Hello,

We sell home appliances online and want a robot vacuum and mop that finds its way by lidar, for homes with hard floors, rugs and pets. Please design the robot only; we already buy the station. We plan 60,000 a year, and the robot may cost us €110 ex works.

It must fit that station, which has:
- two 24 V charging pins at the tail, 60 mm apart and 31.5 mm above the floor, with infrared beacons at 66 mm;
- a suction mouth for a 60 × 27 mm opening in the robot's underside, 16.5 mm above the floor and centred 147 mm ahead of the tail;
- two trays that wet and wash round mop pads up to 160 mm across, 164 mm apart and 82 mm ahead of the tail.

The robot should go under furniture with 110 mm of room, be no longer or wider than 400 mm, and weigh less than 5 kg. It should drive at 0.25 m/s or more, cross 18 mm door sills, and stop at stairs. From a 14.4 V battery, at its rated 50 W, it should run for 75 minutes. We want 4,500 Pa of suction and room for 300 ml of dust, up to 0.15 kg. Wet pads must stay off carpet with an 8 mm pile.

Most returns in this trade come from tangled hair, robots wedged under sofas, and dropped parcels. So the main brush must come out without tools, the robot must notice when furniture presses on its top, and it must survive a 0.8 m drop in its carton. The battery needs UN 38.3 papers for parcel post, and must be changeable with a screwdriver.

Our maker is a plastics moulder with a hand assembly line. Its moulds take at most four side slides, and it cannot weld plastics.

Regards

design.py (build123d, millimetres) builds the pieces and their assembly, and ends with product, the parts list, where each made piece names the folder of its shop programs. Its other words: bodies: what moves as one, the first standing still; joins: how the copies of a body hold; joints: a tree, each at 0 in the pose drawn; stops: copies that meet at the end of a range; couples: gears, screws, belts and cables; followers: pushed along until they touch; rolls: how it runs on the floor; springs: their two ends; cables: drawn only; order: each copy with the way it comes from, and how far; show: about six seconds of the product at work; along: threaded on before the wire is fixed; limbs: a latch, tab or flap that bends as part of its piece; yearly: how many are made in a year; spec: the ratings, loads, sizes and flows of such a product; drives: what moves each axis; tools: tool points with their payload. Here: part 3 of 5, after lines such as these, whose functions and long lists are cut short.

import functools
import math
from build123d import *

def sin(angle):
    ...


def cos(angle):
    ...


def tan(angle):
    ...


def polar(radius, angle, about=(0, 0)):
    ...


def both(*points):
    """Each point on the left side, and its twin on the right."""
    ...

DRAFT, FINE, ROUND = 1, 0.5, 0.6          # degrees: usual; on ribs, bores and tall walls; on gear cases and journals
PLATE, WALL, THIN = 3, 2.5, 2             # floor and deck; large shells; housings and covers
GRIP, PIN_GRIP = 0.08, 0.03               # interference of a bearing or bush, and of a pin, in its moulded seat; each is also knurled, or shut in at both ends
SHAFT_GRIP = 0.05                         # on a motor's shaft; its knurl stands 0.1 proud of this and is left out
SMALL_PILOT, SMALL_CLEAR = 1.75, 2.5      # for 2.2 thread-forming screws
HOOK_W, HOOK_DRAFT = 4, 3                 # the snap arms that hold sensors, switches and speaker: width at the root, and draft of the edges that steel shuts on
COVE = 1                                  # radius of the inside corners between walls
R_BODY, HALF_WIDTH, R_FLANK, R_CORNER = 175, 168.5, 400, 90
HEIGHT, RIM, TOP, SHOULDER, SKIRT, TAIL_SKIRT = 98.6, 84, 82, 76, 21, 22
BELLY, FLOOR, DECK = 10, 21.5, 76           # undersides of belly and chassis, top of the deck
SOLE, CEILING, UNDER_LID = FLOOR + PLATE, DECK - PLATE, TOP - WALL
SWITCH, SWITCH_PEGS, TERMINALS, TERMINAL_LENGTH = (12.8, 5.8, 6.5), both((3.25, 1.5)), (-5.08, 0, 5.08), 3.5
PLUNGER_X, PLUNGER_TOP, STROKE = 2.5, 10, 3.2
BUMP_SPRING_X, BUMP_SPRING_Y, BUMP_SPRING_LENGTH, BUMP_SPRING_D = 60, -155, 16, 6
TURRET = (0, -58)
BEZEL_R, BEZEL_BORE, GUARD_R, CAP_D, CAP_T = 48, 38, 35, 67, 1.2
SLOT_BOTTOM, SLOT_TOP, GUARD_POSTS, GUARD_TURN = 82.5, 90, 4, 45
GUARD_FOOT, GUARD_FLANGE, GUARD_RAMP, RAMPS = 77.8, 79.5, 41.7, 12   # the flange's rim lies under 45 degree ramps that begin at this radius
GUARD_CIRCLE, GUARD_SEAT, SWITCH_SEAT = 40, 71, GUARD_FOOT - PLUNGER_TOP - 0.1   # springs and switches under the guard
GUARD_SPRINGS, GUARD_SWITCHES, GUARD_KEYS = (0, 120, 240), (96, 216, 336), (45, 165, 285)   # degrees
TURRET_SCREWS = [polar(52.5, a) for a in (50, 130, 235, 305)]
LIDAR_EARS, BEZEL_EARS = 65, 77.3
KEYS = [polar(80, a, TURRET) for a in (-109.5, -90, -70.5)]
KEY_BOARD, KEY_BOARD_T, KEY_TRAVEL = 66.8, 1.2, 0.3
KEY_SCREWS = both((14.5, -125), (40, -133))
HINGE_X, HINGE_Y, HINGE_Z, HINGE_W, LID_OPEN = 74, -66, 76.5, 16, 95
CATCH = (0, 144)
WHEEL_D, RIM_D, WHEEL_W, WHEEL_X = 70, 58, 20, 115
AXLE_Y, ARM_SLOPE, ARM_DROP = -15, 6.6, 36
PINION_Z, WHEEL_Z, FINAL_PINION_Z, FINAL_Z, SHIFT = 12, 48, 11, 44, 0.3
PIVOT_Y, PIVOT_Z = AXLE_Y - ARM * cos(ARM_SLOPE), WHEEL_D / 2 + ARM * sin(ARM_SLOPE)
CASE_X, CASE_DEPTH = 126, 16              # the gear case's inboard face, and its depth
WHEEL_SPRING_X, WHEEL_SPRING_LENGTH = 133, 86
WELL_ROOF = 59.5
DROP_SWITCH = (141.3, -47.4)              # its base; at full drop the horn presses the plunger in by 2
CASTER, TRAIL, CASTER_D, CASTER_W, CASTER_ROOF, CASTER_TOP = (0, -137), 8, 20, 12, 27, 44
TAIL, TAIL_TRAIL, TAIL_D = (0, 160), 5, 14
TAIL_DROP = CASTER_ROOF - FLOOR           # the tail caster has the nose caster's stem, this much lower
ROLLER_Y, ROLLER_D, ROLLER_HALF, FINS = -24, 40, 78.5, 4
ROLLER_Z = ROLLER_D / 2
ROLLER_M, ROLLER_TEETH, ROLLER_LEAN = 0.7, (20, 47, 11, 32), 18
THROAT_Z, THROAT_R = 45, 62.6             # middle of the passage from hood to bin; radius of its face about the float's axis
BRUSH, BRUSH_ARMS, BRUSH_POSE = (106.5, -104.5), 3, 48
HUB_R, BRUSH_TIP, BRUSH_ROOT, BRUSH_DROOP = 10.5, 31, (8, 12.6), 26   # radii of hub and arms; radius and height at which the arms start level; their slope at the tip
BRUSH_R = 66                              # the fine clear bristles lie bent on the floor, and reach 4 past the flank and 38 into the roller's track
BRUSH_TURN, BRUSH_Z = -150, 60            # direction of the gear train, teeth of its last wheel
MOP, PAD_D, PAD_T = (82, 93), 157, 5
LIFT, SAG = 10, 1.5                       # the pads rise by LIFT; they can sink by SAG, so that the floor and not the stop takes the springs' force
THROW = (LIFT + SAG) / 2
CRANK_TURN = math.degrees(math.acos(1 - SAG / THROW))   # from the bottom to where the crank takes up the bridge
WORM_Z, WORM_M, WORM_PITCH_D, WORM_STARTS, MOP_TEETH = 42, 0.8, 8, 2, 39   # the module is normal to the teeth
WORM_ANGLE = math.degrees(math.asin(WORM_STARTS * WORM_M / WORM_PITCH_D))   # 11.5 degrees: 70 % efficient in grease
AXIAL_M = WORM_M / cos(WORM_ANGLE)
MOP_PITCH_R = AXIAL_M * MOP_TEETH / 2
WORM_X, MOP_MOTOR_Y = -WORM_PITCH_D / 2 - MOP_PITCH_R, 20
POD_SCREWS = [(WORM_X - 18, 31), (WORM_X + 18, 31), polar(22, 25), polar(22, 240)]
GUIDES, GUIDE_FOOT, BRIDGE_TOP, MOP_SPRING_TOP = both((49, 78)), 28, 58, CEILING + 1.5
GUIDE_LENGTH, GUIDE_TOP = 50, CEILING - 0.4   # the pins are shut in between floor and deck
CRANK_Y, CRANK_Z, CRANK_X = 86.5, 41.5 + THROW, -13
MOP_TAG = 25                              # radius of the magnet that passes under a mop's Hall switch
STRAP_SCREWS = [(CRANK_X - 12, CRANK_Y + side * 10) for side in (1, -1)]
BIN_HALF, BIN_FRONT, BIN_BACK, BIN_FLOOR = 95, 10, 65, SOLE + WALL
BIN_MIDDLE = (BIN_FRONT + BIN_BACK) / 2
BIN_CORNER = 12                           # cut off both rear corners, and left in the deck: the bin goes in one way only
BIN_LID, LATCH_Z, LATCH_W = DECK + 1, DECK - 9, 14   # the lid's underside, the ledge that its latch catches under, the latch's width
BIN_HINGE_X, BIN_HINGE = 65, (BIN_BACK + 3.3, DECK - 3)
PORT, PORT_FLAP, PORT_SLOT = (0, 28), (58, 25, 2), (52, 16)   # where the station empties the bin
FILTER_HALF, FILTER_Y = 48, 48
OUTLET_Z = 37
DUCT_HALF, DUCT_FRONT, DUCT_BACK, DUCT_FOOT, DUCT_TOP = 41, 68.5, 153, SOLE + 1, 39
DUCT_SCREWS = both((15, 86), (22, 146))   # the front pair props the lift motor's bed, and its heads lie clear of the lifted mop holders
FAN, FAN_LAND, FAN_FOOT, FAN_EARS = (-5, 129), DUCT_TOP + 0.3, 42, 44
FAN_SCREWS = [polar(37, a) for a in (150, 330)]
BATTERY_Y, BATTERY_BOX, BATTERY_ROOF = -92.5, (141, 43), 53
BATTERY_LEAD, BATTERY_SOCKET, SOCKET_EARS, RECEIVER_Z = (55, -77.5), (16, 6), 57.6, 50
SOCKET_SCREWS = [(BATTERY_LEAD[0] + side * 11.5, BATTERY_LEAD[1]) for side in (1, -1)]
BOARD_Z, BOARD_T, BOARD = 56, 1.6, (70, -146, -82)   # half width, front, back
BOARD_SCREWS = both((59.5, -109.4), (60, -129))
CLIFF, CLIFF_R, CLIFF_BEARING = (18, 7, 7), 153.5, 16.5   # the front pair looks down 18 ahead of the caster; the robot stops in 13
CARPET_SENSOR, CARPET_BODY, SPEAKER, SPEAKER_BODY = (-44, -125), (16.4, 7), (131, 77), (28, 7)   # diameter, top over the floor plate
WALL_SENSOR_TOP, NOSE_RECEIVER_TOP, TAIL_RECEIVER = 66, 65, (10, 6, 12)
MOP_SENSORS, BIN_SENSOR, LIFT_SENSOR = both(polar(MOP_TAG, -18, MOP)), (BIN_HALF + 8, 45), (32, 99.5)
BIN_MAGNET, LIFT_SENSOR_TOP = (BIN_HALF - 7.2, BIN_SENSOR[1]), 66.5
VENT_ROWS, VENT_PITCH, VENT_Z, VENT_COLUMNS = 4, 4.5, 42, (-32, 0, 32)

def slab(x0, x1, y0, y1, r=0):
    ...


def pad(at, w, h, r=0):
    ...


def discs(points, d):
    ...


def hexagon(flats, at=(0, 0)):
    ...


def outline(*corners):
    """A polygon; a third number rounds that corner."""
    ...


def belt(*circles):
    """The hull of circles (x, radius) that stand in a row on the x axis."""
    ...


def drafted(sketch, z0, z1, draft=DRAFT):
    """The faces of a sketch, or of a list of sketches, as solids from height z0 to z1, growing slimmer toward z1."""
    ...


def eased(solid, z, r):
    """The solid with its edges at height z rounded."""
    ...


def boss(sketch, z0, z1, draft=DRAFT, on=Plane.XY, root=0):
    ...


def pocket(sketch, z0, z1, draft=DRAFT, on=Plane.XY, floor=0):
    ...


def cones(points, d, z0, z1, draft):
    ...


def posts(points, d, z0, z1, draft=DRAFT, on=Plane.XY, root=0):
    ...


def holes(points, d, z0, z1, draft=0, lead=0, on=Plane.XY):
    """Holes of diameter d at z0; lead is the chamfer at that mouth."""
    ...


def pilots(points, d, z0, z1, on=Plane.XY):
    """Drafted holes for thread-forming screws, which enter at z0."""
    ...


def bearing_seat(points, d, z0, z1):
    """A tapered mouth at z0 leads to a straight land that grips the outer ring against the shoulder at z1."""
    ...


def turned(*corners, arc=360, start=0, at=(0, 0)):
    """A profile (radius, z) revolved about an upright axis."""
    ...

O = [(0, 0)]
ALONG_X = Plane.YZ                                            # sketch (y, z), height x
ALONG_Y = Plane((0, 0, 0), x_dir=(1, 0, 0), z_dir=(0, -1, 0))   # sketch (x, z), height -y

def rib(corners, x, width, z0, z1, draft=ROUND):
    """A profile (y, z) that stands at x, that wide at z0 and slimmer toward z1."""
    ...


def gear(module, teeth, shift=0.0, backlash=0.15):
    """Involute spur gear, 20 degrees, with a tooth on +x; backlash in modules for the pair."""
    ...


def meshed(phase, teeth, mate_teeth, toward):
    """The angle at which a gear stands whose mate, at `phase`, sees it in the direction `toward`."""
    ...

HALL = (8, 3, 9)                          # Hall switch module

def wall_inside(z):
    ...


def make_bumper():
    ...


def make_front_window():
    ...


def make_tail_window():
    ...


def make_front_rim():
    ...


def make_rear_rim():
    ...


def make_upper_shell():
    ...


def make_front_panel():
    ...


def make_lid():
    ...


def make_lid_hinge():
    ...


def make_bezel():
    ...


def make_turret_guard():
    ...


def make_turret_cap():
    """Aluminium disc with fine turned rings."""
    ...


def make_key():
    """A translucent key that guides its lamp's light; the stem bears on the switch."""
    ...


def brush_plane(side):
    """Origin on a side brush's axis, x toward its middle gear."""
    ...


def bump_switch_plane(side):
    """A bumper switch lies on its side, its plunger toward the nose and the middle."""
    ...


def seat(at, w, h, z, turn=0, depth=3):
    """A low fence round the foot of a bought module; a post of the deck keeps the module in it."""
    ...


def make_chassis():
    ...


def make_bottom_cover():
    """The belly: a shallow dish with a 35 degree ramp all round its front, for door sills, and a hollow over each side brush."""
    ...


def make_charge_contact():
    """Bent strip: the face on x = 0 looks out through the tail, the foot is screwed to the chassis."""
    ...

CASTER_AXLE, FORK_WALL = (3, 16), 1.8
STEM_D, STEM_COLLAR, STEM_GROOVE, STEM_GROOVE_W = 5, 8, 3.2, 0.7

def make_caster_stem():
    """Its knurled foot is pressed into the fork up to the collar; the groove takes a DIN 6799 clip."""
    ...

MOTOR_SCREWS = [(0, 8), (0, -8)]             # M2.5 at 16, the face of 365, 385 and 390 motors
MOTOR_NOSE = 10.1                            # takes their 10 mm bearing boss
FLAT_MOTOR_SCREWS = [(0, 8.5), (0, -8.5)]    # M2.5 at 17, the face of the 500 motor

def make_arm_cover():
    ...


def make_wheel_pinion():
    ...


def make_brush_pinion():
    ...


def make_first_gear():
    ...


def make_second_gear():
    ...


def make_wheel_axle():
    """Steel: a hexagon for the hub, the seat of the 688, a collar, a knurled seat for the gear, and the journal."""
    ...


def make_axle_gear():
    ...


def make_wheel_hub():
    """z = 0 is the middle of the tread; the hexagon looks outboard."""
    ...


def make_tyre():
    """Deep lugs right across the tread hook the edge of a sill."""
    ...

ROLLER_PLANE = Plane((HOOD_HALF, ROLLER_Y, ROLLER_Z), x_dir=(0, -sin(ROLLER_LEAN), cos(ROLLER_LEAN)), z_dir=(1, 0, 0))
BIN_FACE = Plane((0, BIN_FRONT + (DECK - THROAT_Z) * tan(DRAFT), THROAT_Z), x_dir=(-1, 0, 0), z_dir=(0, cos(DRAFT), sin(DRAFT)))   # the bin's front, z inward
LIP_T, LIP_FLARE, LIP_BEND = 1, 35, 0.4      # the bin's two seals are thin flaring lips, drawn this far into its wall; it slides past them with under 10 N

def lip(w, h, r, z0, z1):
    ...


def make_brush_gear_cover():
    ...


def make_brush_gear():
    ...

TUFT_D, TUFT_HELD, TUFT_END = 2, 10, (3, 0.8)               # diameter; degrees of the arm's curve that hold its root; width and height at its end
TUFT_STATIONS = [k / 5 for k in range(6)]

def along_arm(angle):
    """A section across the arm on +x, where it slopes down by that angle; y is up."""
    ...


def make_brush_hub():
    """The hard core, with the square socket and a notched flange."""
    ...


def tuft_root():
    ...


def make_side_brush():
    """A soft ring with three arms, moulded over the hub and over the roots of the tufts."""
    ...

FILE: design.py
def along_tuft(share):
    """A section across the bristles on +x. Free, they would carry the arm's slope on to 10 below the floor; loaded at their ends, they bend to a cubic."""
    tip = along_arm(BRUSH_DROOP).origin
    drop, out = tip.Z - TUFT_END[1] / 2, (BRUSH_R - tip.X) * share
    left = 1 - out * tan(BRUSH_DROOP) / (3 * drop)
    slope = math.degrees(math.atan(tan(BRUSH_DROOP) * left ** 2))
    return Plane((tip.X + out, 0, TUFT_END[1] / 2 + drop * left ** 3), x_dir=(0, 1, 0), z_dir=(cos(slope), 0, -sin(slope)))


def tuft():
    """The room of its bristles, which fan out on the floor."""
    with BuildPart() as p:
        for share in TUFT_STATIONS:
            with BuildSketch(along_tuft(share)):
                Ellipse(*[(TUFT_D + (size - TUFT_D) * share) / 2 for size in TUFT_END])
        loft()
        add(tuft_root())
    return p.part


# ---------------------------------------------------------------- mops
# A pod's origin lies on its spindle; the left pod has its worm on -x and its motor toward the tail.

MOTOR_R = 13.85                              # can of the 365 and 385 motors
POD_FOOT, LOWER_BEARING, UPPER_BEARING, SOCKET_TOP = 23.5, 29, 48.5, 35.5
MOP_FACE, MOP_BACKLASH, MOP_TIP_R = 7, 0.3, MOP_PITCH_R + WORM_M
MOTOR_PLATE = (33, 15, 1.2)
WORM_LEAD, WORM_LENGTH = math.pi * AXIAL_M * WORM_STARTS, 12
WORM_BEARING, WORM_NOSE = (4, 9, 4), -8      # a 684 carries the worm's free end from here on, and takes its thrust
WORM_END = WORM_NOSE - WORM_BEARING[2]


def barrel(r, y0, y1, way):
    """The lower (-1) or upper (1) half of a cylinder about the worm, with draft on its ends."""
    return ALONG_Y * cones([(WORM_X, WORM_Z)], 2 * r, -y0 + 1, -y1 - 1, 0)[0] & drafted(slab(-60, 60, y0, y1), WORM_Z, WORM_Z + way * 20, FINE)[0]


def pod_half(way):
    """What both halves of a worm box have alike: flange, wheel case, worm tunnel and motor cradle."""
    (w, h, t), case = MOTOR_PLATE, 2 * MOP_TIP_R + 5.8
    flange = discs(O, case + 2.4) + discs(POD_SCREWS[2:], 6.4) + slab(WORM_X - 20.6, WORM_X + 20.6, MOP_MOTOR_Y - 5, MOP_MOTOR_Y + 15, 1.5)
    flange += slab(WORM_X - 14.5, 0, MOP_MOTOR_Y - 11, MOP_MOTOR_Y, 1.5) + slab(WORM_X - 8, WORM_X + 9, WORM_END - 3.6, MOP_MOTOR_Y, 2)
    with BuildPart() as p:
        boss(flange, WORM_Z, WORM_Z + way * THIN, 0)
        posts(O, case, WORM_Z, WORM_Z + way * 6.5)
        add(barrel(7.6, WORM_END - 3, MOP_MOTOR_Y, way))
        add(barrel(MOTOR_R + 1.8, MOP_MOTOR_Y - THIN, MOP_MOTOR_Y + 22, way))
        boss(slab(WORM_X - 13, WORM_X + 13, MOP_MOTOR_Y - 9.6, MOP_MOTOR_Y - THIN), WORM_Z, WORM_Z + way * 5)
        boss(slab(WORM_X - w / 2 - THIN, WORM_X + w / 2 + THIN, MOP_MOTOR_Y - t - THIN, MOP_MOTOR_Y + THIN), WORM_Z, WORM_Z + way * (h / 2 + THIN), FINE)
    return p.part


def pod_rooms(way):
    """For wheel, worm, the worm's bearing between its two shoulders, the motor with its screws, and the motor's plate."""
    w, h, t = MOTOR_PLATE
    return [eased(cones(O, 2 * MOP_TIP_R + 1.8, WORM_Z, WORM_Z + way * 4.5, DRAFT)[0], WORM_Z + way * 4.5, COVE),
            barrel(5.6, -WORM_LENGTH / 2 - 0.6, MOP_MOTOR_Y + 1, way), barrel(3.7, WORM_END - 1, 0, way), barrel(WORM_BEARING[1] / 2, WORM_END - 0.04, WORM_NOSE + 0.1, way),
            barrel(MOTOR_R + 0.15, MOP_MOTOR_Y - 0.15, MOP_MOTOR_Y + 30, way),
            *drafted(slab(WORM_X + 3, WORM_X + 8, WORM_NOSE - 1.5, 0), WORM_Z, WORM_Z + way * 4.5),
            *drafted(slab(WORM_X - 11, WORM_X + 11, MOP_MOTOR_Y - 7.6, MOP_MOTOR_Y) + slab(WORM_X, WORM_X + 11, 0, MOP_MOTOR_Y), WORM_Z, WORM_Z + way * 3),
            *drafted(slab(WORM_X - w / 2 - 0.3, WORM_X + w / 2 + 0.3, MOP_MOTOR_Y - t - 0.12, MOP_MOTOR_Y + 0.12), WORM_Z, WORM_Z + way * (h / 2 + 0.05), FINE)]


def make_motor_plate():
    """Screwed to a mop motor's face, and caught in the slots of both halves of its worm box."""
    with BuildPart() as p:
        boss(pad((0, 0), *MOTOR_PLATE[:2], 1.5), 0, MOTOR_PLATE[2], 0)
        holes(O, MOTOR_NOSE, 0, MOTOR_PLATE[2])
        holes([(y, x) for x, y in MOTOR_SCREWS], 2.7, 0, MOTOR_PLATE[2])
    return p.part

def make_left_mop_pod():
    with BuildPart() as p:
        add(pod_half(-1))
        add(pod_rooms(-1), mode=Mode.SUBTRACT)
        posts(POD_SCREWS, 5, WORM_Z - THIN, WORM_Z - 8)
        pilots(POD_SCREWS, SMALL_PILOT, WORM_Z, WORM_Z - 8)
        # seats of the 6801 bearing and, from below, of the lip seal
        posts(O, 25.4, WORM_Z - 6.5, LOWER_BEARING - 1.8, root=COVE)
        posts(O, 22.2, LOWER_BEARING - 1.8, POD_FOOT)
        bearing_seat(O, 21, WORM_Z - 4.5, LOWER_BEARING)
        holes(O, 16.8, LOWER_BEARING, POD_FOOT, 3)
        holes(O, 17.8, POD_FOOT, POD_FOOT + 3, lead=0.3)
    return p.part


def make_right_mop_pod():
    with BuildPart() as p:
        add(make_left_mop_pod())
        mirror(about=Plane.YZ, mode=Mode.REPLACE)
    return p.part


LIFT_MAGNET = (LIFT_SENSOR[0], CRANK_Y + 5.5)
SPAN_HALF, SPAN_ROOM = 9.9, 8.35             # half widths of the bridge's channel, outside and inside: it straddles the lift motor and clears the fan
SPAN_KEEL, SPAN_HAUNCH, KEEL_HALF = 46, 50, 20   # lower edges of its flanges, in the middle and over the lift strap's screws; half length of the deep part


def make_mop_bridge():
    """The lids of both worm boxes, joined over the duct by a channel that the crank lifts at its middle."""
    leg, front, back = GUIDES[0][0] - 3, CRANK_Y - SPAN_HALF, CRANK_Y + SPAN_HALF
    at_pod = Plane((*MOP, 0))
    with BuildPart() as p:
        add(at_pod * pod_half(1))
        posts([MOP], 20, WORM_Z + 6.5, UPPER_BEARING + 7.5, root=COVE)
        # a web and two tall ribs carry the worm box from the leg
        boss(slab(leg - WALL, MOP[0] + WORM_X, front, back), WORM_Z, WORM_Z + THIN, 0)
        for y, end, top in ((front + 2.5, MOP[0] - 6, WORM_Z + 6), (back - 1.5, MOP[0] - 9, UPPER_BEARING + 6.5)):
            side = outline((leg - 1, WORM_Z + 1), (end, WORM_Z + 1), (end, top), (leg + 8, BRIDGE_TOP - 1), (leg - 1, BRIDGE_TOP - 1))
            add(ALONG_Y * drafted(side, -y - 2, -y + 2, 0)[0] & drafted(pad((0, y), 200, 2.2), WORM_Z, BRIDGE_TOP, FINE)[0])
        add([at_pod * room for room in pod_rooms(1)], mode=Mode.SUBTRACT)
        bearing_seat([MOP], 16, WORM_Z + 4.5, UPPER_BEARING + 5)
        holes([MOP], 13, UPPER_BEARING + 5, UPPER_BEARING + 5.8, 3)
        holes(POD_SCREWS, SMALL_CLEAR, WORM_Z, WORM_Z + THIN, on=at_pod)
        boss(slab(-leg, leg, front, back), WORM_Z + THIN, BRIDGE_TOP)
        pocket(slab(-leg + WALL, leg - WALL, front - 5, back + 5), WORM_Z, SPAN_KEEL, 3.5)
        pocket(slab(KEEL_HALF, leg - WALL, front - 5, back + 5), WORM_Z, SPAN_HAUNCH, 3.5, floor=COVE)
        pocket(pad((0, CRANK_Y), 2 * (leg - WALL - COVE), 2 * SPAN_ROOM, 1.2), WORM_Z, BRIDGE_TOP - WALL, FINE, floor=0.8)
        # guide sleeve; the spring stands on its top
        posts(GUIDES[:1], 11, WORM_Z, BRIDGE_TOP, FINE)
        posts(GUIDES[:1], 9, WORM_Z, GUIDE_FOOT + SAG, FINE)
        for end in (GUIDE_FOOT + SAG, BRIDGE_TOP):
            holes(GUIDES[:1], 5.25 + 2 * abs(end - WORM_Z) * tan(FINE), end, WORM_Z, FINE, 0.4)
        split(bisect_by=Plane.YZ)
        mirror(about=Plane.YZ)
        # stiffening ribs, the shoe that rides on the crank pin, and the cup of the end switches' magnet
        for y in (front + 2, back - 2):
            boss(pad((0, y), 2 * leg - 10, 1.6), BRIDGE_TOP, BRIDGE_TOP + 3, root=0.8)
        boss(pad((0, CRANK_Y), 3, 17), BRIDGE_TOP - WALL, CRANK_Z - THROW + SAG + 2, FINE)
        posts([LIFT_MAGNET], 6.6, BRIDGE_TOP - WALL, BRIDGE_TOP - WALL - 3, 0)
        holes([LIFT_MAGNET], 4.05, BRIDGE_TOP - WALL - 3, BRIDGE_TOP - WALL, lead=0.3)
    return p.part


@functools.cache
def spindle_blank():
    tip, top = MOP_TIP_R, UPPER_BEARING + 5
    with BuildPart() as p:
        add(turned((0, POD_FOOT - 1), (5.6, POD_FOOT - 1), (5.93, POD_FOOT), (6 + GRIP / 2, LOWER_BEARING + 5), (6.9, LOWER_BEARING + 5), (7, WORM_Z - MOP_FACE / 2),
                   (tip, WORM_Z - MOP_FACE / 2), (tip, WORM_Z + MOP_FACE / 2), (tip - 3.9, WORM_Z + MOP_FACE / 2), (tip - 4, WORM_Z - 1), (5.1, WORM_Z - 1), (5, UPPER_BEARING), (4 + GRIP / 2, UPPER_BEARING),
                   (4 + GRIP / 2, top - 0.4), (3.6, top), (2.1, top), (1.9, WORM_Z - 1.5), (0, WORM_Z - 1.5)))
        pocket(hexagon(7.5), POD_FOOT - 1, SOCKET_TOP, FINE)
        pocket(hexagon(8.5), POD_FOOT - 1, POD_FOOT - 0.45, 45)
        holes(O, 6.05, SOCKET_TOP, SOCKET_TOP + 3, lead=0.2)
    return p.part


def make_mop_spindle():
    """Worm wheel and hollow spindle in one; the teeth lean by the worm's lead angle."""
    twist = math.degrees(MOP_FACE * tan(WORM_ANGLE) / MOP_PITCH_R)
    sections = [Pos(0, 0, WORM_Z + k * MOP_FACE / 2) * Rot(0, 0, k * twist / 2) * gear(AXIAL_M, MOP_TEETH, 0, MOP_BACKLASH).outer_wire() for k in (-1, 0, 1)]
    hub = Solid.make_cylinder(MOP_PITCH_R - 2.5 * WORM_M, UPPER_BEARING + 10)
    with BuildPart() as p:
        add(Solid.make_loft(sections, ruled=True))
        add(hub, mode=Mode.SUBTRACT)
        add(spindle_blank() & hub)
    return p.part


WORM_BORE, WORM_REAMED, WORM_DRILL, WORM_DRILLED = 2.28, 10.5, 2.2, 11.2
WORM_NECK, WORM_JOURNAL = 5.4, WORM_BEARING[0] + 0.01


def make_worm():
    """Module 0.8, two starts, right hand; along z, with a groove centred on +x at z = 0. The motor's shaft goes in at +z."""
    tip, root, h = WORM_PITCH_D / 2 + WORM_M, WORM_PITCH_D / 2 - 1.25 * WORM_M, WORM_LENGTH / 2
    half = lambda r: WORM_LEAD / WORM_STARTS / 4 + (r - WORM_PITCH_D / 2) * tan(20)
    groove = Plane.XZ * outline((root, -half(root)), (tip + 0.2, -half(tip + 0.2)), (tip + 0.2, half(tip + 0.2)), (root, half(root))).face()
    turn = Solid.sweep(groove, Edge.make_helix(WORM_LEAD, WORM_LEAD, WORM_PITCH_D / 2), is_frenet=True)
    with BuildPart() as p:
        add(Rot(0, 0, 100) * Solid.make_cylinder(tip, 2 * h, Plane.XY.offset(-h)))
        for k in range(-2 * WORM_STARTS, 2 * WORM_STARTS - 1):
            add(Pos(0, 0, k * WORM_LEAD / WORM_STARTS) * turn, mode=Mode.SUBTRACT)
        posts(O, WORM_NECK, -h, WORM_NOSE, 0)
        posts(O, WORM_JOURNAL, WORM_NOSE, WORM_END, 0)
        holes(O, WORM_BORE, h, h - WORM_REAMED, lead=0.3)
        add(turned((0, h), (WORM_DRILL / 2, h), (WORM_DRILL / 2, h - WORM_DRILLED), (0, h - WORM_DRILLED - WORM_DRILL / 2 / tan(59))), mode=Mode.SUBTRACT)
    return p.part


TAPE_T, HOLDER_D, HOLDER_T = 1, 126, 3.2
HOLDER_FOOT = PAD_T + TAPE_T


def make_mop_holder():
    top = HOLDER_FOOT + HOLDER_T
    with BuildPart() as p:
        add(turned((5.2, HOLDER_FOOT), (HOLDER_D / 2, HOLDER_FOOT), (HOLDER_D / 2 - 0.06, top, 0.8), (8.2, top), (7, top + 1.2),
                   (6.8, POD_FOOT - 3), (0, POD_FOOT - 3), (0, POD_FOOT - 5), (4.8, POD_FOOT - 5)))
        boss(hexagon(7.25), POD_FOOT - 3, SOCKET_TOP, FINE)
        holes(O, 3.6, POD_FOOT - 5, SOCKET_TOP - 6.5, DRAFT)
        holes(O, 5.12, SOCKET_TOP, SOCKET_TOP - 5, ROUND)
        # a spigot centres the pad
        add(turned((PAD_HOLE / 2 - 2.2, HOLDER_FOOT), (PAD_HOLE / 2 - 0.1, HOLDER_FOOT), (PAD_HOLE / 2 - 0.2, PAD_T - 1.5), (PAD_HOLE / 2 - 0.8, PAD_T - 2.2), (PAD_HOLE / 2 - 2.1, PAD_T - 2.2)))
        posts([(MOP_TAG, 0)], 9, top, top + 1, 0)
        holes([(MOP_TAG, 0)], 6.05, top + 1, top - 2, lead=0.3)
    return p.part


PAD_HOLE = 36


def make_mop_pad():
    """Microfibre pile cloth; its edge is overlocked when the loop ring is sewn on."""
    with BuildPart() as p:
        with BuildSketch():
            Circle(PAD_D / 2)
            Circle(PAD_HOLE / 2, mode=Mode.SUBTRACT)
        extrude(amount=PAD_T)
    return p.part


def make_lift_crank():
    """On the N20's flatted 3 mm shaft; z = 0 is the motor's face."""
    with BuildPart() as p:
        posts(O, 6.6, 8, 2.2, FINE)
        boss(belt((0, 3.3), (THROW, 2.05)), 8, 11, 0)
        posts([(THROW, 0)], 4, 11, 15.5, 0)
        pocket(discs(O, 3 - SHAFT_GRIP) & slab(-2, 2, -2, 1 - SHAFT_GRIP / 2), 2.2, 10, 0)
    return p.part


def make_lift_strap():
    """A hood that holds the lift's gearmotor down on the duct; origin under the motor's face, x toward the crank."""
    top, ears = CRANK_Z + 5, [(x - CRANK_X, y - CRANK_Y) for x, y in STRAP_SCREWS]
    with BuildPart() as p:
        boss(slab(-25.7, 1.7, -7.7, 7.7), CRANK_Z - 3, top + 1.2, FINE)
        for x, y in ears:
            boss(slab(x - 3, x + 3, 0, y + math.copysign(2.2, y), 1), CRANK_Z - 3, CRANK_Z - 1.4, 0)
        pocket(slab(-24.1, 0.1, -6.1, 6.1), CRANK_Z - 3, top - PIN_GRIP, FINE)
        pocket(slab(-27, 3, -4.6, 4.6), CRANK_Z - 3, CRANK_Z + 2.6, FINE)
        holes(ears, SMALL_CLEAR, CRANK_Z - 3, CRANK_Z)
    return p.part


# ---------------------------------------------------------------- bin and air way

BIN_INLET, BIN_OUTLET = (56, 18), (66, 16)


def bin_corners(inset, r, middle=0):
    x, front, back, cut = BIN_HALF - inset, BIN_FRONT + inset - middle, BIN_BACK - inset - middle, BIN_CORNER - inset * (2 - math.sqrt(2))
    return [(x, front, r), (x, back - cut, r), (x - cut, back, r)]


def symmetric(half):
    return [*half, *[(-x, y, r) for x, y, r in half[::-1]]]


def bin_plan(inset):
    return outline(*symmetric(bin_corners(inset, 4.5 - inset)))


FLAP_PEGS = both((7, PORT[1] + 9), (21, PORT[1] + 9))
INLET_PEGS = both((8, THROAT_Z + 16), (24, THROAT_Z + 16))   # x and z of the inlet flap's buttons
HINGE_EAR, HINGE_PIN, BIN_OPEN, LATCH_OPEN = 5, (2, 12), 187, 7


@functools.cache
def bin_body():
    with BuildPart() as p:
        boss(bin_plan(0), DECK, SOLE)
        chamfer(p.edges().group_by(Axis.Z)[0], 1.2)   # leads it past the seals
        pocket(bin_plan(WALL), DECK, BIN_FLOOR, floor=COVE)
        # side walls of the clean-air room, with slots for screen and filter
        for side in (1, -1):
            x = side * (FILTER_HALF + 1.3)
            boss(slab(x - 1.1, x + 1.1, FILTER_Y - 3.4, BIN_BACK - 2), BIN_FLOOR, DECK, FINE)
            for y in (FILTER_Y - 2.6, FILTER_Y + 10):
                boss(slab(x, x - side * 6, y - 1, y + 1), BIN_FLOOR, DECK, FINE)
        pocket(pad((PORT[0], PORT[1] - 3), *PORT_SLOT, 3), SOLE, BIN_FLOOR, 0)
        holes(FLAP_PEGS, 2.4, SOLE, BIN_FLOOR)
        posts([BIN_MAGNET], 8.8, BIN_FLOOR, BIN_FLOOR + 3, 0)
        holes([BIN_MAGNET], 6.05, BIN_FLOOR + 3, BIN_FLOOR, lead=0.3)
        # ledge for the lid's latch, cheeks of its hinges
        boss(slab(-LATCH_W / 2 - 1, LATCH_W / 2 + 1, BIN_FRONT + 1.5, BIN_FRONT - 1), DECK, LATCH_Z)
        for x in (BIN_HINGE_X, -BIN_HINGE_X):
            boss([slab(x + side * (HINGE_EAR / 2 + 0.2), x + side * HINGE_PIN[1] / 2, BIN_BACK - 1.5, BIN_HINGE[0] + 3) for side in (1, -1)], DECK, BIN_HINGE[1] - 3)
    return p.part


def bin_slides():
    with BuildPart() as inlet:
        boss(pad((0, THROAT_Z + 4), BIN_INLET[0] + 12, BIN_INLET[1] + 20, 4), -BIN_FRONT + 31, -BIN_FRONT + 3, 3, on=ALONG_Y)
        boss(pad((0, THROAT_Z), BIN_INLET[0] + 1, BIN_INLET[1] + 1, 4), -BIN_FRONT + 30, -BIN_FRONT - 5, on=ALONG_Y)
        posts(INLET_PEGS, 2.4, -BIN_FRONT + 4, -BIN_FRONT - 4, 0, on=ALONG_Y)
    outlet = ALONG_Y * drafted(pad((0, OUTLET_Z), BIN_OUTLET[0] + 1, BIN_OUTLET[1] + 1, 3), -BIN_BACK - 30, -BIN_BACK + 5)[0]
    return inlet.part, outlet, *hinge_slides(HINGE_PIN[0] - PIN_GRIP)


def hinge_slides(d):
    """The pins that form the holes of the lid's hinges."""
    slides = []
    for side in (1, -1):
        with BuildPart() as p:
            posts([BIN_HINGE], d, side * (BIN_HINGE_X - 7), side * (BIN_HINGE_X + 7), 0, on=ALONG_X)
            posts([BIN_HINGE], 5, side * (BIN_HALF + 20), side * (BIN_HINGE_X + 7), DRAFT, on=ALONG_X)
        slides.append(p.part)
    return slides


def make_dust_bin():
    with BuildPart() as p:
        add(bin_body())
        add(bin_slides(), mode=Mode.SUBTRACT)
    return p.part


@functools.cache
def bin_lid_body():
    """Hinged behind; a thumb under the tab of its one latch frees and opens it. Two finger cups lift the bin."""
    top, deep, w = BIN_LID + THIN, BIN_LID - 10, LATCH_W / 2
    latch = [(1.15, BIN_LID), (2.3, BIN_LID), (2.45, LATCH_Z - 2), (7, LATCH_Z - 1), (6.9, LATCH_Z - 2.4), (1.3, LATCH_Z - 3.6), (0.2, LATCH_Z - 0.6), (0.2, LATCH_Z - 0.05), (1, LATCH_Z - 0.05)]
    y, z = BIN_HINGE
    ear = [(y - 2.9, BIN_LID), (y - 2.7, z - 1.2), (y - 1.2, z - 2.7), (y + 1.2, z - 2.7), (y + 2.7, z - 1.2), (y + 2.9, BIN_LID)]
    with BuildPart() as p:
        boss(bin_plan(0) + slab(-w - 3, w + 3, BIN_FRONT + 1, BIN_FRONT - 2.3) + [slab(x - HINGE_EAR / 2, x + HINGE_EAR / 2, BIN_BACK - 1, y + 2.9) for x in (BIN_HINGE_X, -BIN_HINGE_X)], BIN_LID, top, 0)
        add([rib(ear, x, HINGE_EAR, BIN_LID, z - 3) for x in (BIN_HINGE_X, -BIN_HINGE_X)])
        # a window over the barb lets it leave the mould
        add(rib([(BIN_FRONT - u, z) for u, z in latch], 0, LATCH_W, BIN_LID, LATCH_Z - 4, HOOK_DRAFT))
        pocket(slab(-w - 0.5, w + 0.5, BIN_FRONT + 0.7, BIN_FRONT - 1.15), top, BIN_LID, 0)
        # a frame and a rib stiffen it against the gasket; the frame is open for the filter's tab
        frame = lambda inset, r: slab(-BIN_HALF + inset, BIN_HALF - inset, BIN_FRONT + inset, FILTER_Y - 1.2 - inset, r)
        boss(frame(WALL + 0.9, 3), BIN_LID, deep, FINE, root=0.8)
        pocket(frame(WALL + 2.5, 1.4), deep, BIN_LID, FINE, floor=0.8)
        pocket(pad((0, FILTER_Y - 5), 20, 6), deep, BIN_LID - 2, FINE)
        boss(pad((0, BIN_BACK - WALL - 2.4), 2 * FILTER_HALF - 16, 1.6), BIN_LID, BIN_LID - 7, FINE, root=0.8)
        for at in both((24, BIN_FRONT + 18.4)):
            boss(pad(at, 21, 22, 6), BIN_LID, deep, 3, root=0.8)
            pocket(pad(at, 17.4, 18.4, 4.2), top, deep + 1.8, 3, floor=COVE)
    return p.part


def bin_lid_slides():
    return hinge_slides(HINGE_PIN[0] + 0.2)


def make_bin_lid():
    with BuildPart() as p:
        add(bin_lid_body())
        add(bin_lid_slides(), mode=Mode.SUBTRACT)
    return p.part


INLET_FLAP, FLAP_ROOT = (62, 31, 1), 8       # width, height and thickness; from its middle to where it bends
FLAP = Plane(BIN_FACE.from_local_coords((0, 3.5, WALL * cos(DRAFT))), x_dir=BIN_FACE.x_dir, z_dir=BIN_FACE.z_dir)


def make_inlet_flap():
    """Buttoned through the bin's wall along its top edge. The air bends it open; with the fan off it keeps the dirt in."""
    outside = BIN_FRONT + (DECK - INLET_PEGS[0][1]) * tan(DRAFT)
    with BuildPart() as p:
        boss(pad((0, 0), *INLET_FLAP[:2], 2), 0, INLET_FLAP[2], 0, on=FLAP)
        posts(INLET_PEGS, 2.6, -outside - WALL - 0.5, -outside, 0, on=ALONG_Y)
        posts(INLET_PEGS, 3.4, -outside, 1.2 - outside, 28, on=ALONG_Y)
    return p.part


def make_port_flap():
    """Buttoned under the emptying port. The robot's suction shuts it, the station's bends it open."""
    with BuildPart() as p:
        boss(pad(PORT, *PORT_FLAP[:2], 2), SOLE, SOLE - PORT_FLAP[2], 0)
        posts(FLAP_PEGS, 2.6, SOLE, BIN_FLOOR, 0)
        posts(FLAP_PEGS, 3.3, BIN_FLOOR, BIN_FLOOR + 2, 20)
    return p.part


DUCT_MOUTH = Plane((0, DUCT_FRONT + (OUTLET_Z - DUCT_FOOT) * tan(DRAFT), OUTLET_Z), x_dir=(1, 0, 0), z_dir=(0, -cos(DRAFT), sin(DRAFT)))


@functools.cache
def duct_body():
    with BuildPart() as p:
        boss(outline((-DUCT_HALF, DUCT_FRONT + 3), (DUCT_HALF, DUCT_FRONT + 3), (DUCT_HALF, DUCT_BACK, 6), (-DUCT_HALF, DUCT_BACK, 6)), DUCT_FOOT, DUCT_TOP)
        boss(slab(-DUCT_HALF + 1, DUCT_HALF - 1, DUCT_FRONT, DUCT_FRONT + 6), DUCT_FOOT, OUTLET_Z + 12.5)
        half = DUCT_HALF - THIN - 1
        pocket(outline((-half, DUCT_FRONT + 4), (half, DUCT_FRONT + 4), (half, DUCT_BACK - THIN, 4), (-half, DUCT_BACK - THIN, 4)), DUCT_FOOT, DUCT_TOP - THIN, floor=COVE)
        pocket(slab(-half + 0.5, half - 0.5, DUCT_FRONT + 1.6, DUCT_FRONT + 4.4), DUCT_FOOT, OUTLET_Z + 10.7)
        posts(DUCT_SCREWS, 5.2, DUCT_TOP - THIN, SOLE)
        pilots(DUCT_SCREWS, SMALL_PILOT, SOLE, DUCT_TOP - THIN)
        # fan inlet and posts
        posts([FAN], FAN_SEAT[0] + 1, DUCT_TOP, FAN_LAND, 0)
        holes([FAN], 30, FAN_LAND, DUCT_TOP - THIN)
        ears = [(FAN[0] + x, FAN[1] + y) for x, y in FAN_SCREWS]
        posts(ears, 5.4, DUCT_TOP, FAN_EARS)
        holes(ears, SMALL_PILOT, FAN_EARS, DUCT_TOP - 1, lead=0.3)
        # bed and posts of the lift's gearmotor, seat of its end switches
        for x in (CRANK_X - 4, CRANK_X - 20):
            boss(pad((x, CRANK_Y), 2, 12), DUCT_TOP, CRANK_Z - 5, FINE)
        posts(STRAP_SCREWS, 5.2, DUCT_TOP, CRANK_Z - 3)
        holes(STRAP_SCREWS, SMALL_PILOT, CRANK_Z - 3, DUCT_TOP - 1, lead=0.3)
        add(seat(LIFT_SENSOR, *HALL[:2], DUCT_TOP))
    return p.part


def duct_slide():
    return ALONG_Y * drafted(pad((0, OUTLET_Z), BIN_OUTLET[0] + 1, BIN_OUTLET[1] + 1, 3), -DUCT_FRONT + 30, -DUCT_FRONT - 3)[0]


def make_fan_duct():
    with BuildPart() as p:
        add(duct_body())
        add(duct_slide(), mode=Mode.SUBTRACT)
    return p.part


# Foam seals are drawn at their free thickness; each is squeezed by a third.
THIN_GASKET, FAN_SEAT, FILTER_TAPE = 1.5, (44, 31, 4), 3.5
FILTER_SIZE, FILTER_DEPTH, SCREEN_DEPTH = (2 * FILTER_HALF - 4, DECK - BIN_FLOOR - 2.5), 8.9, 1.4
EXHAUST, EXHAUST_Z = (100, 21, 4), VENT_Z - 4   # width, height and thickness; it lies over the vents, 6 from the fan's nozzle
EXHAUST_R = R_BODY + wall_inside(EXHAUST_Z)
FLOOR_GASKET = (2 * DUCT_HALF, DUCT_BACK - DUCT_FRONT - 0.2, 3.5)   # width, length, web


def lid_gasket_outlines():
    """Its edge, and the windows over the dirty room and the clean one, about the bin's middle; what stays lies on rim, filter and the walls beside it."""
    y, wall, front = (BIN_BACK - BIN_FRONT) / 2 - WALL, FILTER_HALF + 2.4, FILTER_Y - BIN_MIDDLE - 3.6
    dirty = [*bin_corners(WALL, 2, BIN_MIDDLE), (wall, y, 1), (wall, front, 1)]
    clean = [(FILTER_HALF, front + 13, 1), (FILTER_HALF, y, 1)]
    return [symmetric(half) for half in (bin_corners(0.3, 4.2, BIN_MIDDLE), dirty, clean)]


def make_lid_gasket():
    edge, *windows = lid_gasket_outlines()
    with BuildPart() as p:
        boss(outline(*edge), 0, THIN_GASKET, 0)
        pocket([outline(*corners) for corners in windows], 0, THIN_GASKET, 0)
    return p.part


def make_floor_gasket():
    w, h, web = FLOOR_GASKET
    with BuildPart() as p:
        boss(pad((0, 0), w, h, 2) - pad((0, 0), w - 2 * web, h - 2 * web, 4), 0, THIN_GASKET, 0)
    return p.part


DUCT_GASKET = (76, 23, 1.2)                  # its flange


def make_duct_gasket():
    gap = (DUCT_FRONT - BIN_BACK + (DECK - DUCT_FOOT) * tan(DRAFT)) * cos(DRAFT)
    with BuildPart() as p:
        boss(pad((0, 0), *DUCT_GASKET[:2], 3) - pad((0, 0), *BIN_OUTLET, 3), 0, DUCT_GASKET[2], 0)
        lip(*BIN_OUTLET, 3, DUCT_GASKET[2], gap + LIP_BEND)
    return p.part


def make_fan_seat():
    with BuildPart() as p:
        boss(discs(O, FAN_SEAT[0]) - discs(O, FAN_SEAT[1]), 0, FAN_SEAT[2], 0)
    return p.part


def make_exhaust_foam():
    """Curved to the tail's wall."""
    width, high, thick = EXHAUST
    arc = math.degrees(width / (EXHAUST_R - thick / 2))
    with BuildPart() as p:
        add(turned((EXHAUST_R - thick, 0), (EXHAUST_R, 0), (EXHAUST_R, high), (EXHAUST_R - thick, high), arc=arc, start=90 - arc / 2))
    return p.part


# ---------------------------------------------------------------- springs and bought parts

def solid_of(*corners):
    with BuildPart() as p:
        add(turned(*corners))
    return p.part


def ring(inner, outer, height):
    return solid_of((inner / 2, 0), (outer / 2, 0), (outer / 2, height), (inner / 2, height))


# wire, outside diameter, active coils, free and fitted length
WHEEL_SPRING = (1, 7.5, 48, 61, WHEEL_SPRING_LENGTH)
BUMPER_SPRING = (0.5, BUMP_SPRING_D, 9, 21, BUMP_SPRING_LENGTH)
GUARD_SPRING = (0.3, 4.4, 5, 9.5, GUARD_FOOT - GUARD_SEAT)
MOP_SPRING = (0.6, 10, 5, 28, MOP_SPRING_TOP - BRIDGE_TOP)   # two of 3.1 N and the bridge's 4.4 N of weight press the pads


def coil(wire, outer, coils, free, fitted):
    return ring(outer - 2 * wire, outer, fitted)


def make_wheel_spring():
    """The room of its coils, with a hook at each end."""
    wire, outer, coils, free, fitted = WHEEL_SPRING
    eye = (outer - wire) / 2
    with BuildPart() as p:
        boss(discs(O, outer) - discs(O, outer - 2 * wire), 2 * eye, fitted - 2 * eye, 0)
        for end, way in ((0, 1), (fitted, -1)):
            middle = end + way * eye
            hook = discs([(0, middle)], outer) - discs([(0, middle)], outer - 2 * wire) - slab(0, outer, middle, middle + way * outer)
            boss([hook & slab(-outer, outer, 0, fitted), slab(-eye - 0.4, -eye + 0.4, middle, middle + way * (eye + wire))], -wire / 2, wire / 2, 0, on=ALONG_Y)
    return p.part


def make_bumper_spring():
    return coil(*BUMPER_SPRING)


def make_guard_spring():
    return coil(*GUARD_SPRING)


def make_mop_spring():
    return coil(*MOP_SPRING)


def tapping_screw(d, length):
    head, high = {2.2: (4.2, 1.83), 2.9: (5.5, 2.41)}[d]
    return solid_of((0, -length), (0.1 * d, -length), (d / 2, 0.8 * d - length), (d / 2, 0), (head / 2, 0), (head / 2, 0.55 * high), (head / 3, high), (0, high))


def machine_screw(d, length):
    """ISO 7045, set with thread locker."""
    head, high = {2.5: (5, 2.1), 3: (5.6, 2.4)}[d]
    return solid_of((0, -length), (d / 2 - 0.3, -length), (d / 2, 0.3 - length), (d / 2, 0), (head / 2, 0), (head / 2, 0.43 * high), (0.29 * head, high), (0, high))


def rod(d, length, edge):
    return solid_of((0, 0), (d / 2 - edge, 0), (d / 2, edge), (d / 2, length - edge), (d / 2 - edge, length), (0, length))


def e_clip():
    """DIN 6799, groove 3.2."""
    with BuildPart() as p:
        boss(discs(O, 7) - discs(O, STEM_GROOVE) - slab(0, 5, -1.35, 1.35), 0, 0.6, 0)
    return p.part


TAPPED = 3.8                                 # depth of the holes in a motor's face


def motor_can(d, length, nose, shaft, screws, encoder=False):
    """Face on z = 0, shaft toward +z."""
    with BuildPart() as p:
        add(turned((0, 1.8), (nose / 2, 1.8), (nose / 2, 0), (d / 2, 0, 0.6), (d / 2, -length, 0.6), (nose / 2, -length), (nose / 2, -length - 1.5), (0, -length - 1.5)))
        boss([pad((0, side * (d / 2 - 4)), 2.8, 0.5) for side in (1, -1)], -length, -length - 3, 0)
        if encoder:
            boss(pad((0, 0), 16, d - 5, 3), -length - 1.5, -length - 2.7, 0)
        holes(O, shaft + 0.06, 2, -length - 3)
        holes(screws, 2.5, 0, -TAPPED)
    return p.part


def motor_shaft(d, out, length, encoder=False):
    with BuildPart() as p:
        posts(O, d, out, -length - (6 if encoder else 1), 0)
        if encoder:
            posts(O, 12, -length - 3.5, -length - 6, 0)
    return p.part


def tapped(screws):
    return [{"male": False, "d": 2.5, "pitch": 0.45, "from": [x, y, 0], "to": [x, y, -TAPPED]} for x, y in screws]


def gearmotor_body():
    with BuildPart() as p:
        boss(pad((0, 0), 12, 10), 0, -9, 0)
        boss(discs(O, 12) & pad((0, 0), 13, 10), -9, -24, 0)
        posts(O, 4, 0, 0.7, 0)
        holes(O, 3.06, 1, -6)
    return p.part


def gearmotor_shaft():
    with BuildPart() as p:
        posts(O, 3, -5.9, 10, 0)
        pocket(slab(-2, 2, 1, 2), 2, 10, 0)
    return p.part


LIDAR_MOTOR = -50


def lidar_base():
    with BuildPart() as p:
        boss(discs(O, 2 * GUARD_R) + slab(LIDAR_MOTOR - 12.5, 0, -12.5, 12.5, 12), LIDAR_EARS - THIN, CEILING - 0.7, 0)
        for x, y in TURRET_SCREWS:
            boss(Rot(0, 0, math.degrees(math.atan2(y, x))) * belt((30, 5), (math.hypot(x, y), 3.4)), LIDAR_EARS - THIN, LIDAR_EARS, 0)
        holes(TURRET_SCREWS, SMALL_CLEAR, LIDAR_EARS - THIN, LIDAR_EARS)
        posts([(LIDAR_MOTOR, 0)], 24, LIDAR_EARS - THIN, LIDAR_EARS - 14, 0)
        holes(O, 30.1, CEILING, LIDAR_EARS)
    return p.part


def lidar_head():
    """The orange rotor, with the eyes of laser and camera toward the tail."""
    with BuildPart() as p:
        add(turned((0, LIDAR_EARS + 0.1), (15, LIDAR_EARS + 0.1), (15, CEILING - 0.2), (30.5, CEILING - 0.2), (30.5, HEIGHT - 5.3, 1.5), (0, HEIGHT - 5.3)))
        holes(both((11, (SLOT_TOP + SLOT_BOTTOM) / 2)), 7, -33, -24, on=ALONG_Y)
    return p.part


NOZZLE = (23, 31, 51)                        # middle of the fan's outlet, from its axis


def fan_case():
    x, y, z = NOZZLE
    with BuildPart() as p:
        boss(discs(O, 64) + slab(x - 9, x + 9, 0, y), FAN_FOOT, FAN_FOOT + 18, 0)
        posts(O, 36, FAN_FOOT + 18, FAN_FOOT + 26, 0)
        for ex, ey in FAN_SCREWS:
            boss(Rot(0, 0, math.degrees(math.atan2(ey, ex))) * belt((28, 5), (math.hypot(ex, ey), 3)), FAN_EARS, FAN_EARS + THIN, 0)
        holes(FAN_SCREWS, SMALL_CLEAR, FAN_EARS, FAN_EARS + THIN)
        pocket(discs(O, 61) + slab(x - 7.5, x + 7.5, 0, y), FAN_FOOT + 1.5, FAN_FOOT + 16.5, 0)
        holes(O, 30, FAN_FOOT, FAN_FOOT + 1.5)
        holes(O, 4.06, FAN_FOOT + 16.5, FAN_FOOT + 24)
    return p.part


def impeller():
    with BuildPart() as p:
        posts(O, 52, FAN_FOOT + 14, FAN_FOOT + 15.5, 0)
        posts(O, 4, FAN_FOOT + 10, FAN_FOOT + 23.9, 0)
        for k in range(9):
            boss(Rot(0, 0, 40 * k) * outline((12, -0.5), (20, 6), (22, 13), (21, 13), (19.2, 6.5), (11.6, 0.3)), FAN_FOOT + 14, FAN_FOOT + 3, 0)
    return p.part


def block(w, h, z0, z1, r=0):
    with BuildPart() as p:
        boss(pad((0, 0), w, h, r), z0, z1, 0)
    return p.part


def battery():
    """Eight 18650 cells, two by two by two, with their protection board, in a sleeve; the contact block looks up."""
    with BuildPart() as p:
        boss(slab(-18.8, 18.8, BELLY + PLATE, BATTERY_ROOF - THIN - 0.2, 9), -67.2, 67.2, 0, on=ALONG_X)
        boss(pad((BATTERY_LEAD[0], BATTERY_LEAD[1] - BATTERY_Y), *BATTERY_SOCKET), BATTERY_ROOF - 9, BATTERY_ROOF - THIN - 0.2, 0)
    return p.part


def battery_socket():
    with BuildPart() as p:
        boss(pad(BATTERY_LEAD, *BATTERY_SOCKET), BATTERY_ROOF - THIN - 0.2, SOCKET_EARS, 0)
        boss(pad(BATTERY_LEAD, BATTERY_SOCKET[0] + 13, BATTERY_SOCKET[1], 2), SOCKET_EARS, SOCKET_EARS + 1.2, 0)
        holes(SOCKET_SCREWS, SMALL_CLEAR, SOCKET_EARS, SOCKET_EARS + 1.2)
    return p.part


def switch_body():
    """Base on z = 0, length along x."""
    with BuildPart() as p:
        boss(pad((0, 0), *SWITCH[:2]), 0, SWITCH[2], 0)
        boss([pad((x, 0), 0.9, 0.5) for x in TERMINALS], 0, -TERMINAL_LENGTH, 0)
        holes(SWITCH_PEGS, 2, -3, 3, on=ALONG_Y)
        holes([(PLUNGER_X, 0)], 2.26, SWITCH[2], SWITCH[2] - STROKE - 0.5)
    return p.part


def switch_plunger():
    with BuildPart() as p:
        add(turned((0, SWITCH[2] - 0.45), (1.1, SWITCH[2] - 0.45), (1.1, PLUNGER_TOP, 0.5), (0, PLUNGER_TOP), at=(PLUNGER_X, 0)))
    return p.part


def key_switch():
    with BuildPart() as p:
        boss(pad((0, 0), 6, 6), 0, 3.5, 0)
        holes(O, 3.56, 3.5, 2.8)
        holes(O, 4.6, 2.8, 1.5 - KEY_TRAVEL)
    return p.part


def key_plunger():
    return solid_of((0, 1.5), (2.2, 1.5), (2.2, 2.8), (1.75, 2.8), (1.75, 4.3), (0, 4.3))


def cliff_sensor():
    with BuildPart() as p:
        boss(pad((0, 0), *CLIFF[:2]), SKIRT, SOLE + CLIFF[2], 0)
        boss(pad((0, 0), CLIFF[0] + 3, CLIFF[1]), SOLE, SOLE + 1.5, 0)
        holes(both((4.5, 0)), 4.5, SKIRT, SKIRT + 2)
    return p.part


def carpet_sensor():
    d, high = CARPET_BODY
    return solid_of((0, BELLY + 1), (7, BELLY + 1), (7, SOLE), (d / 2, SOLE), (d / 2, SOLE + high), (0, SOLE + high))


def filter_panel(depth, pleats, tab=0):
    """A frame round a pleated or flat sheet; z is the way of the air."""
    w, h = FILTER_SIZE
    with BuildPart() as p:
        boss(pad((0, 0), w, h) - pad((0, 0), w - 6, h - 6), 0, depth, 0)
        wave = [((k / pleats - 0.5) * (w - 5), 0.3 + (depth - 1) * (k % 2)) for k in range(pleats + 1)]
        boss(outline(*wave, *[(x, z + 0.4) for x, z in wave[::-1]]), 2 - h / 2, h / 2 - 2, 0, on=ALONG_Y)
        if tab:
            boss(pad((0, h / 2 - 2.2), 16, 1.5), 0, -tab, 0)
    return p.part


def filter_tape():
    """Round the sides and foot of filter and screen: it seals them in their slot, and keeps them there when the bin is tipped."""
    w, h = FILTER_SIZE
    with BuildPart() as p:
        boss(slab(-w / 2 - FILTER_TAPE, w / 2 + FILTER_TAPE, -h / 2 - FILTER_TAPE, h / 2) - slab(-w / 2, w / 2, -h / 2, h), -SCREEN_DEPTH - 0.1, FILTER_DEPTH, 0)
    return p.part


# ---------------------------------------------------------------- circuit boards, bare

BOARD_HOLE = 2.5
BOARD_CORNERS = [(BOARD[0], BOARD[2]), (BOARD[0], BOARD[1] + 12), (BOARD[0] - 16, BOARD[1])]
BOARD_CORNERS += [(-x, y) for x, y in BOARD_CORNERS[::-1]]
KEY_BOARD_CORNERS = [(45, -120), (45, -138), (36, -145), (-36, -145), (-45, -138), (-45, -120)]
KEY_SOCKET, DECK_SOCKET = (0, -123.6), (29, -123.6)   # for the lead from the main board, and for the deck's switches and receivers

# the main board's sockets, and the holes that the battery socket's leads are soldered in: x, y, turn
SOCKETS = {"battery": (58, -87.5, 0), "roller": (44, -96, 0), "fan": (-62.5, -86.5, 0), "lidar": (-49.5, -86.5, 0), "dock": (-45, -97, 0),
           "left wheel": (66, -117.5, 90), "right wheel": (-66, -117.5, 90), "left brush": (66, -97.5, 90), "right brush": (-66, -97.5, 90),
           "left tail": (56, -97, 0), "right tail": (-56, -97, 0), "left sensors": (53, -117.5, 90), "right sensors": (-53, -117.5, 90),
           "top": (8, -101, 0), "nose": (0, -142.4, 0)}
PACK_HOLES = [(SOCKETS["battery"][0] + 6 * k, SOCKETS["battery"][1]) for k in (-1, 0, 1)]


def bare_board(corners, screws, thickness):
    with BuildPart() as p:
        boss(outline(*corners), 0, thickness, 0)
        holes(screws, BOARD_HOLE, 0, thickness)
    return p.part


def make_main_board():
    with BuildPart() as p:
        add(bare_board(BOARD_CORNERS, BOARD_SCREWS, BOARD_T))
        holes(PACK_HOLES, 2.15, 0, BOARD_T)
    return p.part


def make_key_board():
    return bare_board(KEY_BOARD_CORNERS, KEY_SCREWS, KEY_BOARD_T)


# ---------------------------------------------------------------- assembly

SIDES = (1, -1)                              # copy 1 is the left one, copy 2 the right
HERE = Plane.XY
ARMS = [Plane((side * CASE_X, PIVOT_Y, PIVOT_Z), x_dir=(0, cos(ARM_SLOPE), -sin(ARM_SLOPE)), z_dir=(side, 0, 0)) for side in SIDES]
HUBS = [Plane((side * WHEEL_X, AXLE_Y, WHEEL_D / 2), x_dir=arm.x_dir, z_dir=arm.z_dir) for side, arm in zip(SIDES, ARMS)]
BRUSHES = [brush_plane(side) for side in SIDES]
BRUSH_HUBS = [at.rotated((0, 0, side * BRUSH_POSE)) for side, at in zip(SIDES, BRUSHES)]
MOPS = [Plane((*at, 0)) for at in both(MOP)]
WORMS = [Plane((side * (MOP[0] + WORM_X), MOP[1], WORM_Z), x_dir=(side, 0, 0), z_dir=(0, 1, 0)) for side in SIDES]
ROLLER = Plane((0, ROLLER_Y, ROLLER_Z), x_dir=ROLLER_PLANE.x_dir, z_dir=(1, 0, 0))
END_CAP = Plane((-ROLLER_HALF, ROLLER_Y, ROLLER_Z), x_dir=(0, 1, 0), z_dir=(1, 0, 0))
LIFT_MOTOR = Plane((CRANK_X, CRANK_Y, CRANK_Z), x_dir=(0, 1, 0), z_dir=(1, 0, 0))
LIFT_CRANK = Plane((CRANK_X, CRANK_Y, CRANK_Z), x_dir=(0, sin(CRANK_TURN), -cos(CRANK_TURN)), z_dir=(1, 0, 0))
TURRET_AXIS, FAN_AXIS = Plane((*TURRET, 0)), Plane((*FAN, 0))
CASTER_AXLES = [(0, CASTER[1] + TRAIL, CASTER_D / 2), (0, TAIL[1] + TAIL_TRAIL, TAIL_D / 2)]
STEMS = [(*CASTER, 0), (*TAIL, -TAIL_DROP)]
FILTER = Plane((0, FILTER_Y, DECK - FILTER_SIZE[1] / 2), x_dir=(-1, 0, 0), z_dir=(0, 1, 0))
SWITCHES = [*[bump_switch_plane(side) for side in SIDES],
            *[Plane((side * DROP_SWITCH[0], DROP_SWITCH[1], WELL_ROOF + SWITCH[0] / 2), x_dir=(0, 0, -1), z_dir=(0, -1, 0)) for side in SIDES],
            *[Plane((*polar(GUARD_CIRCLE, a, TURRET), SWITCH_SEAT)).rotated((0, 0, a + 90)) for a in GUARD_SWITCHES]]

# the angles at which the gears stand in mesh, from each output back to its motor
SECOND_TURN = meshed(0, FINAL_Z, FINAL_PINION_Z, 180)
FIRST_TURN = meshed(SECOND_TURN, WHEEL_Z, PINION_Z, 180)
PINION_TURN = meshed(FIRST_TURN, WHEEL_Z, PINION_Z, 180)
ROLLER_MID_TURN = meshed(0, ROLLER_TEETH[3], ROLLER_TEETH[2], 0)
ROLLER_PINION_TURN = meshed(ROLLER_MID_TURN, ROLLER_TEETH[1], ROLLER_TEETH[0], 0)
BRUSH_MID_TURN = meshed(BRUSH_POSE, BRUSH_Z, PINION_Z, 0)
BRUSH_PINION_TURN = meshed(BRUSH_MID_TURN, WHEEL_Z, PINION_Z, 180)


def put(plane, x=0, y=0, z=0, turn=0, flip=False):
    return plane.location * Location((x, y, z), (0, 0, turn)) * Location((0, 0, 0), (180 * flip, 0, 0))


def lying(x, y, z, way):
    """A place whose z points along `way`."""
    return Plane((x, y, z), z_dir=way).location


if __name__ == "__main__":
    screw, small_screw, long_small_screw, m25, short_m25 = tapping_screw(2.9, 9.5), tapping_screw(2.2, 6.5), tapping_screw(2.2, 9.5), machine_screw(2.5, 5), machine_screw(2.5, 4)
    inner_688, outer_688, inner_6801, outer_6801 = ring(8, 10.6, 5), ring(10.7, 16, 5), ring(12, 14.9, 5), ring(15, 21, 5)
    long_pin, pin, axle_pin, guide_pin = rod(2, 16, 0.2), rod(2, 12, 0.2), rod(*CASTER_AXLE, 0.3), rod(5, GUIDE_LENGTH, 0.5)
    magnet, small_magnet = rod(6, 3, 0.15), rod(4, 3, 0.15)
    hinge, key, contact, stem = make_lid_hinge(), make_key(), make_charge_contact(), make_caster_stem()
    arm_cover, hub, tyre, axle, axle_gear = make_arm_cover(), make_wheel_hub(), make_tyre(), make_wheel_axle(), make_axle_gear()
    first_gear, second_gear, wheel_pinion, brush_pinion = make_first_gear(), make_second_gear(), make_wheel_pinion(), make_brush_pinion()
    brush_cover, brush_gear, brush_hub, brush, bristles = make_brush_gear_cover(), make_brush_gear(), make_brush_hub(), make_side_brush(), tuft()
    motor_plate, spindle, worm, holder, mop_pad = make_motor_plate(), make_mop_spindle(), make_worm(), make_mop_holder(), make_mop_pad()
    wheel_spring, bumper_spring, guard_spring, mop_spring = make_wheel_spring(), make_bumper_spring(), make_guard_spring(), make_mop_spring()
    wheel_can, wheel_shaft = motor_can(2 * MOTOR_R, 33, 10, 2.3, MOTOR_SCREWS, True), motor_shaft(2.3, 6.5, 33, True)
    brush_can, brush_shaft = motor_can(32, 19.5, 6.5, 2, FLAT_MOTOR_SCREWS), motor_shaft(2, 7.4, 19.5)
    mop_can, mop_shaft = motor_can(2 * MOTOR_R, 38, 10, 2.3, MOTOR_SCREWS), motor_shaft(2.3, MOP_MOTOR_Y - WORM_LENGTH / 2 + WORM_REAMED - 0.5, 38)
    switch, actuator, tact, plunger, cliff = switch_body(), switch_plunger(), key_switch(), key_plunger(), cliff_sensor()
    hall, receiver, seal, tape = block(*HALL[:2], SOLE, SOLE + HALL[2]), block(*TAIL_RECEIVER[:2], CEILING - TAIL_RECEIVER[2], CEILING), ring(11.86, 18, 3), ring(PAD_HOLE + 4, HOLDER_D - 2, TAPE_T)
    assembly = Compound(children=[
        put(HERE) * make_chassis(),  # Chassis-1
        put(HERE) * make_bottom_cover(),  # Bottom cover-1
        put(HERE) * make_upper_shell(),  # Upper shell-1
        put(HERE) * make_front_panel(),  # Front panel-1
        put(HERE) * make_rear_rim(),  # Rear rim-1
        put(HERE) * make_tail_window(),  # Tail window-1
        put(HERE) * make_lid(),  # Lid-1
        *[put(ALONG_X, HINGE_Y, HINGE_Z, side * HINGE_X) * hinge for side in SIDES],  # Lid hinge
        *[put(HERE, *CATCH, z) * magnet for z in (DECK + 0.5, DECK - 3)],  # Lid magnet
        put(TURRET_AXIS) * make_bezel(),  # Bezel-1
        put(TURRET_AXIS, turn=GUARD_TURN) * make_turret_guard(),  # Turret guard-1
        put(TURRET_AXIS, z=HEIGHT - CAP_T) * make_turret_cap(),  # Turret cap-1
        *[put(TURRET_AXIS, *polar(GUARD_CIRCLE, a), GUARD_SEAT) * guard_spring for a in GUARD_SPRINGS],  # Guard spring
        put(TURRET_AXIS) * lidar_base(),  # Lidar base-1
        put(TURRET_AXIS) * lidar_head(),  # Lidar head-1
        *[put(HERE, *at) * key for at in KEYS],  # Key
        put(HERE, z=KEY_BOARD) * make_key_board(),  # Key board-1
        *[put(HERE, *at, KEY_BOARD + KEY_BOARD_T) * tact for at in KEYS],  # Key switch
        *[put(HERE, *at, KEY_BOARD + KEY_BOARD_T) * plunger for at in KEYS],  # Key plunger
        put(HERE) * make_bumper(),  # Bumper-1
        put(HERE) * make_front_rim(),  # Front rim-1
        put(HERE) * make_front_window(),  # Front window-1
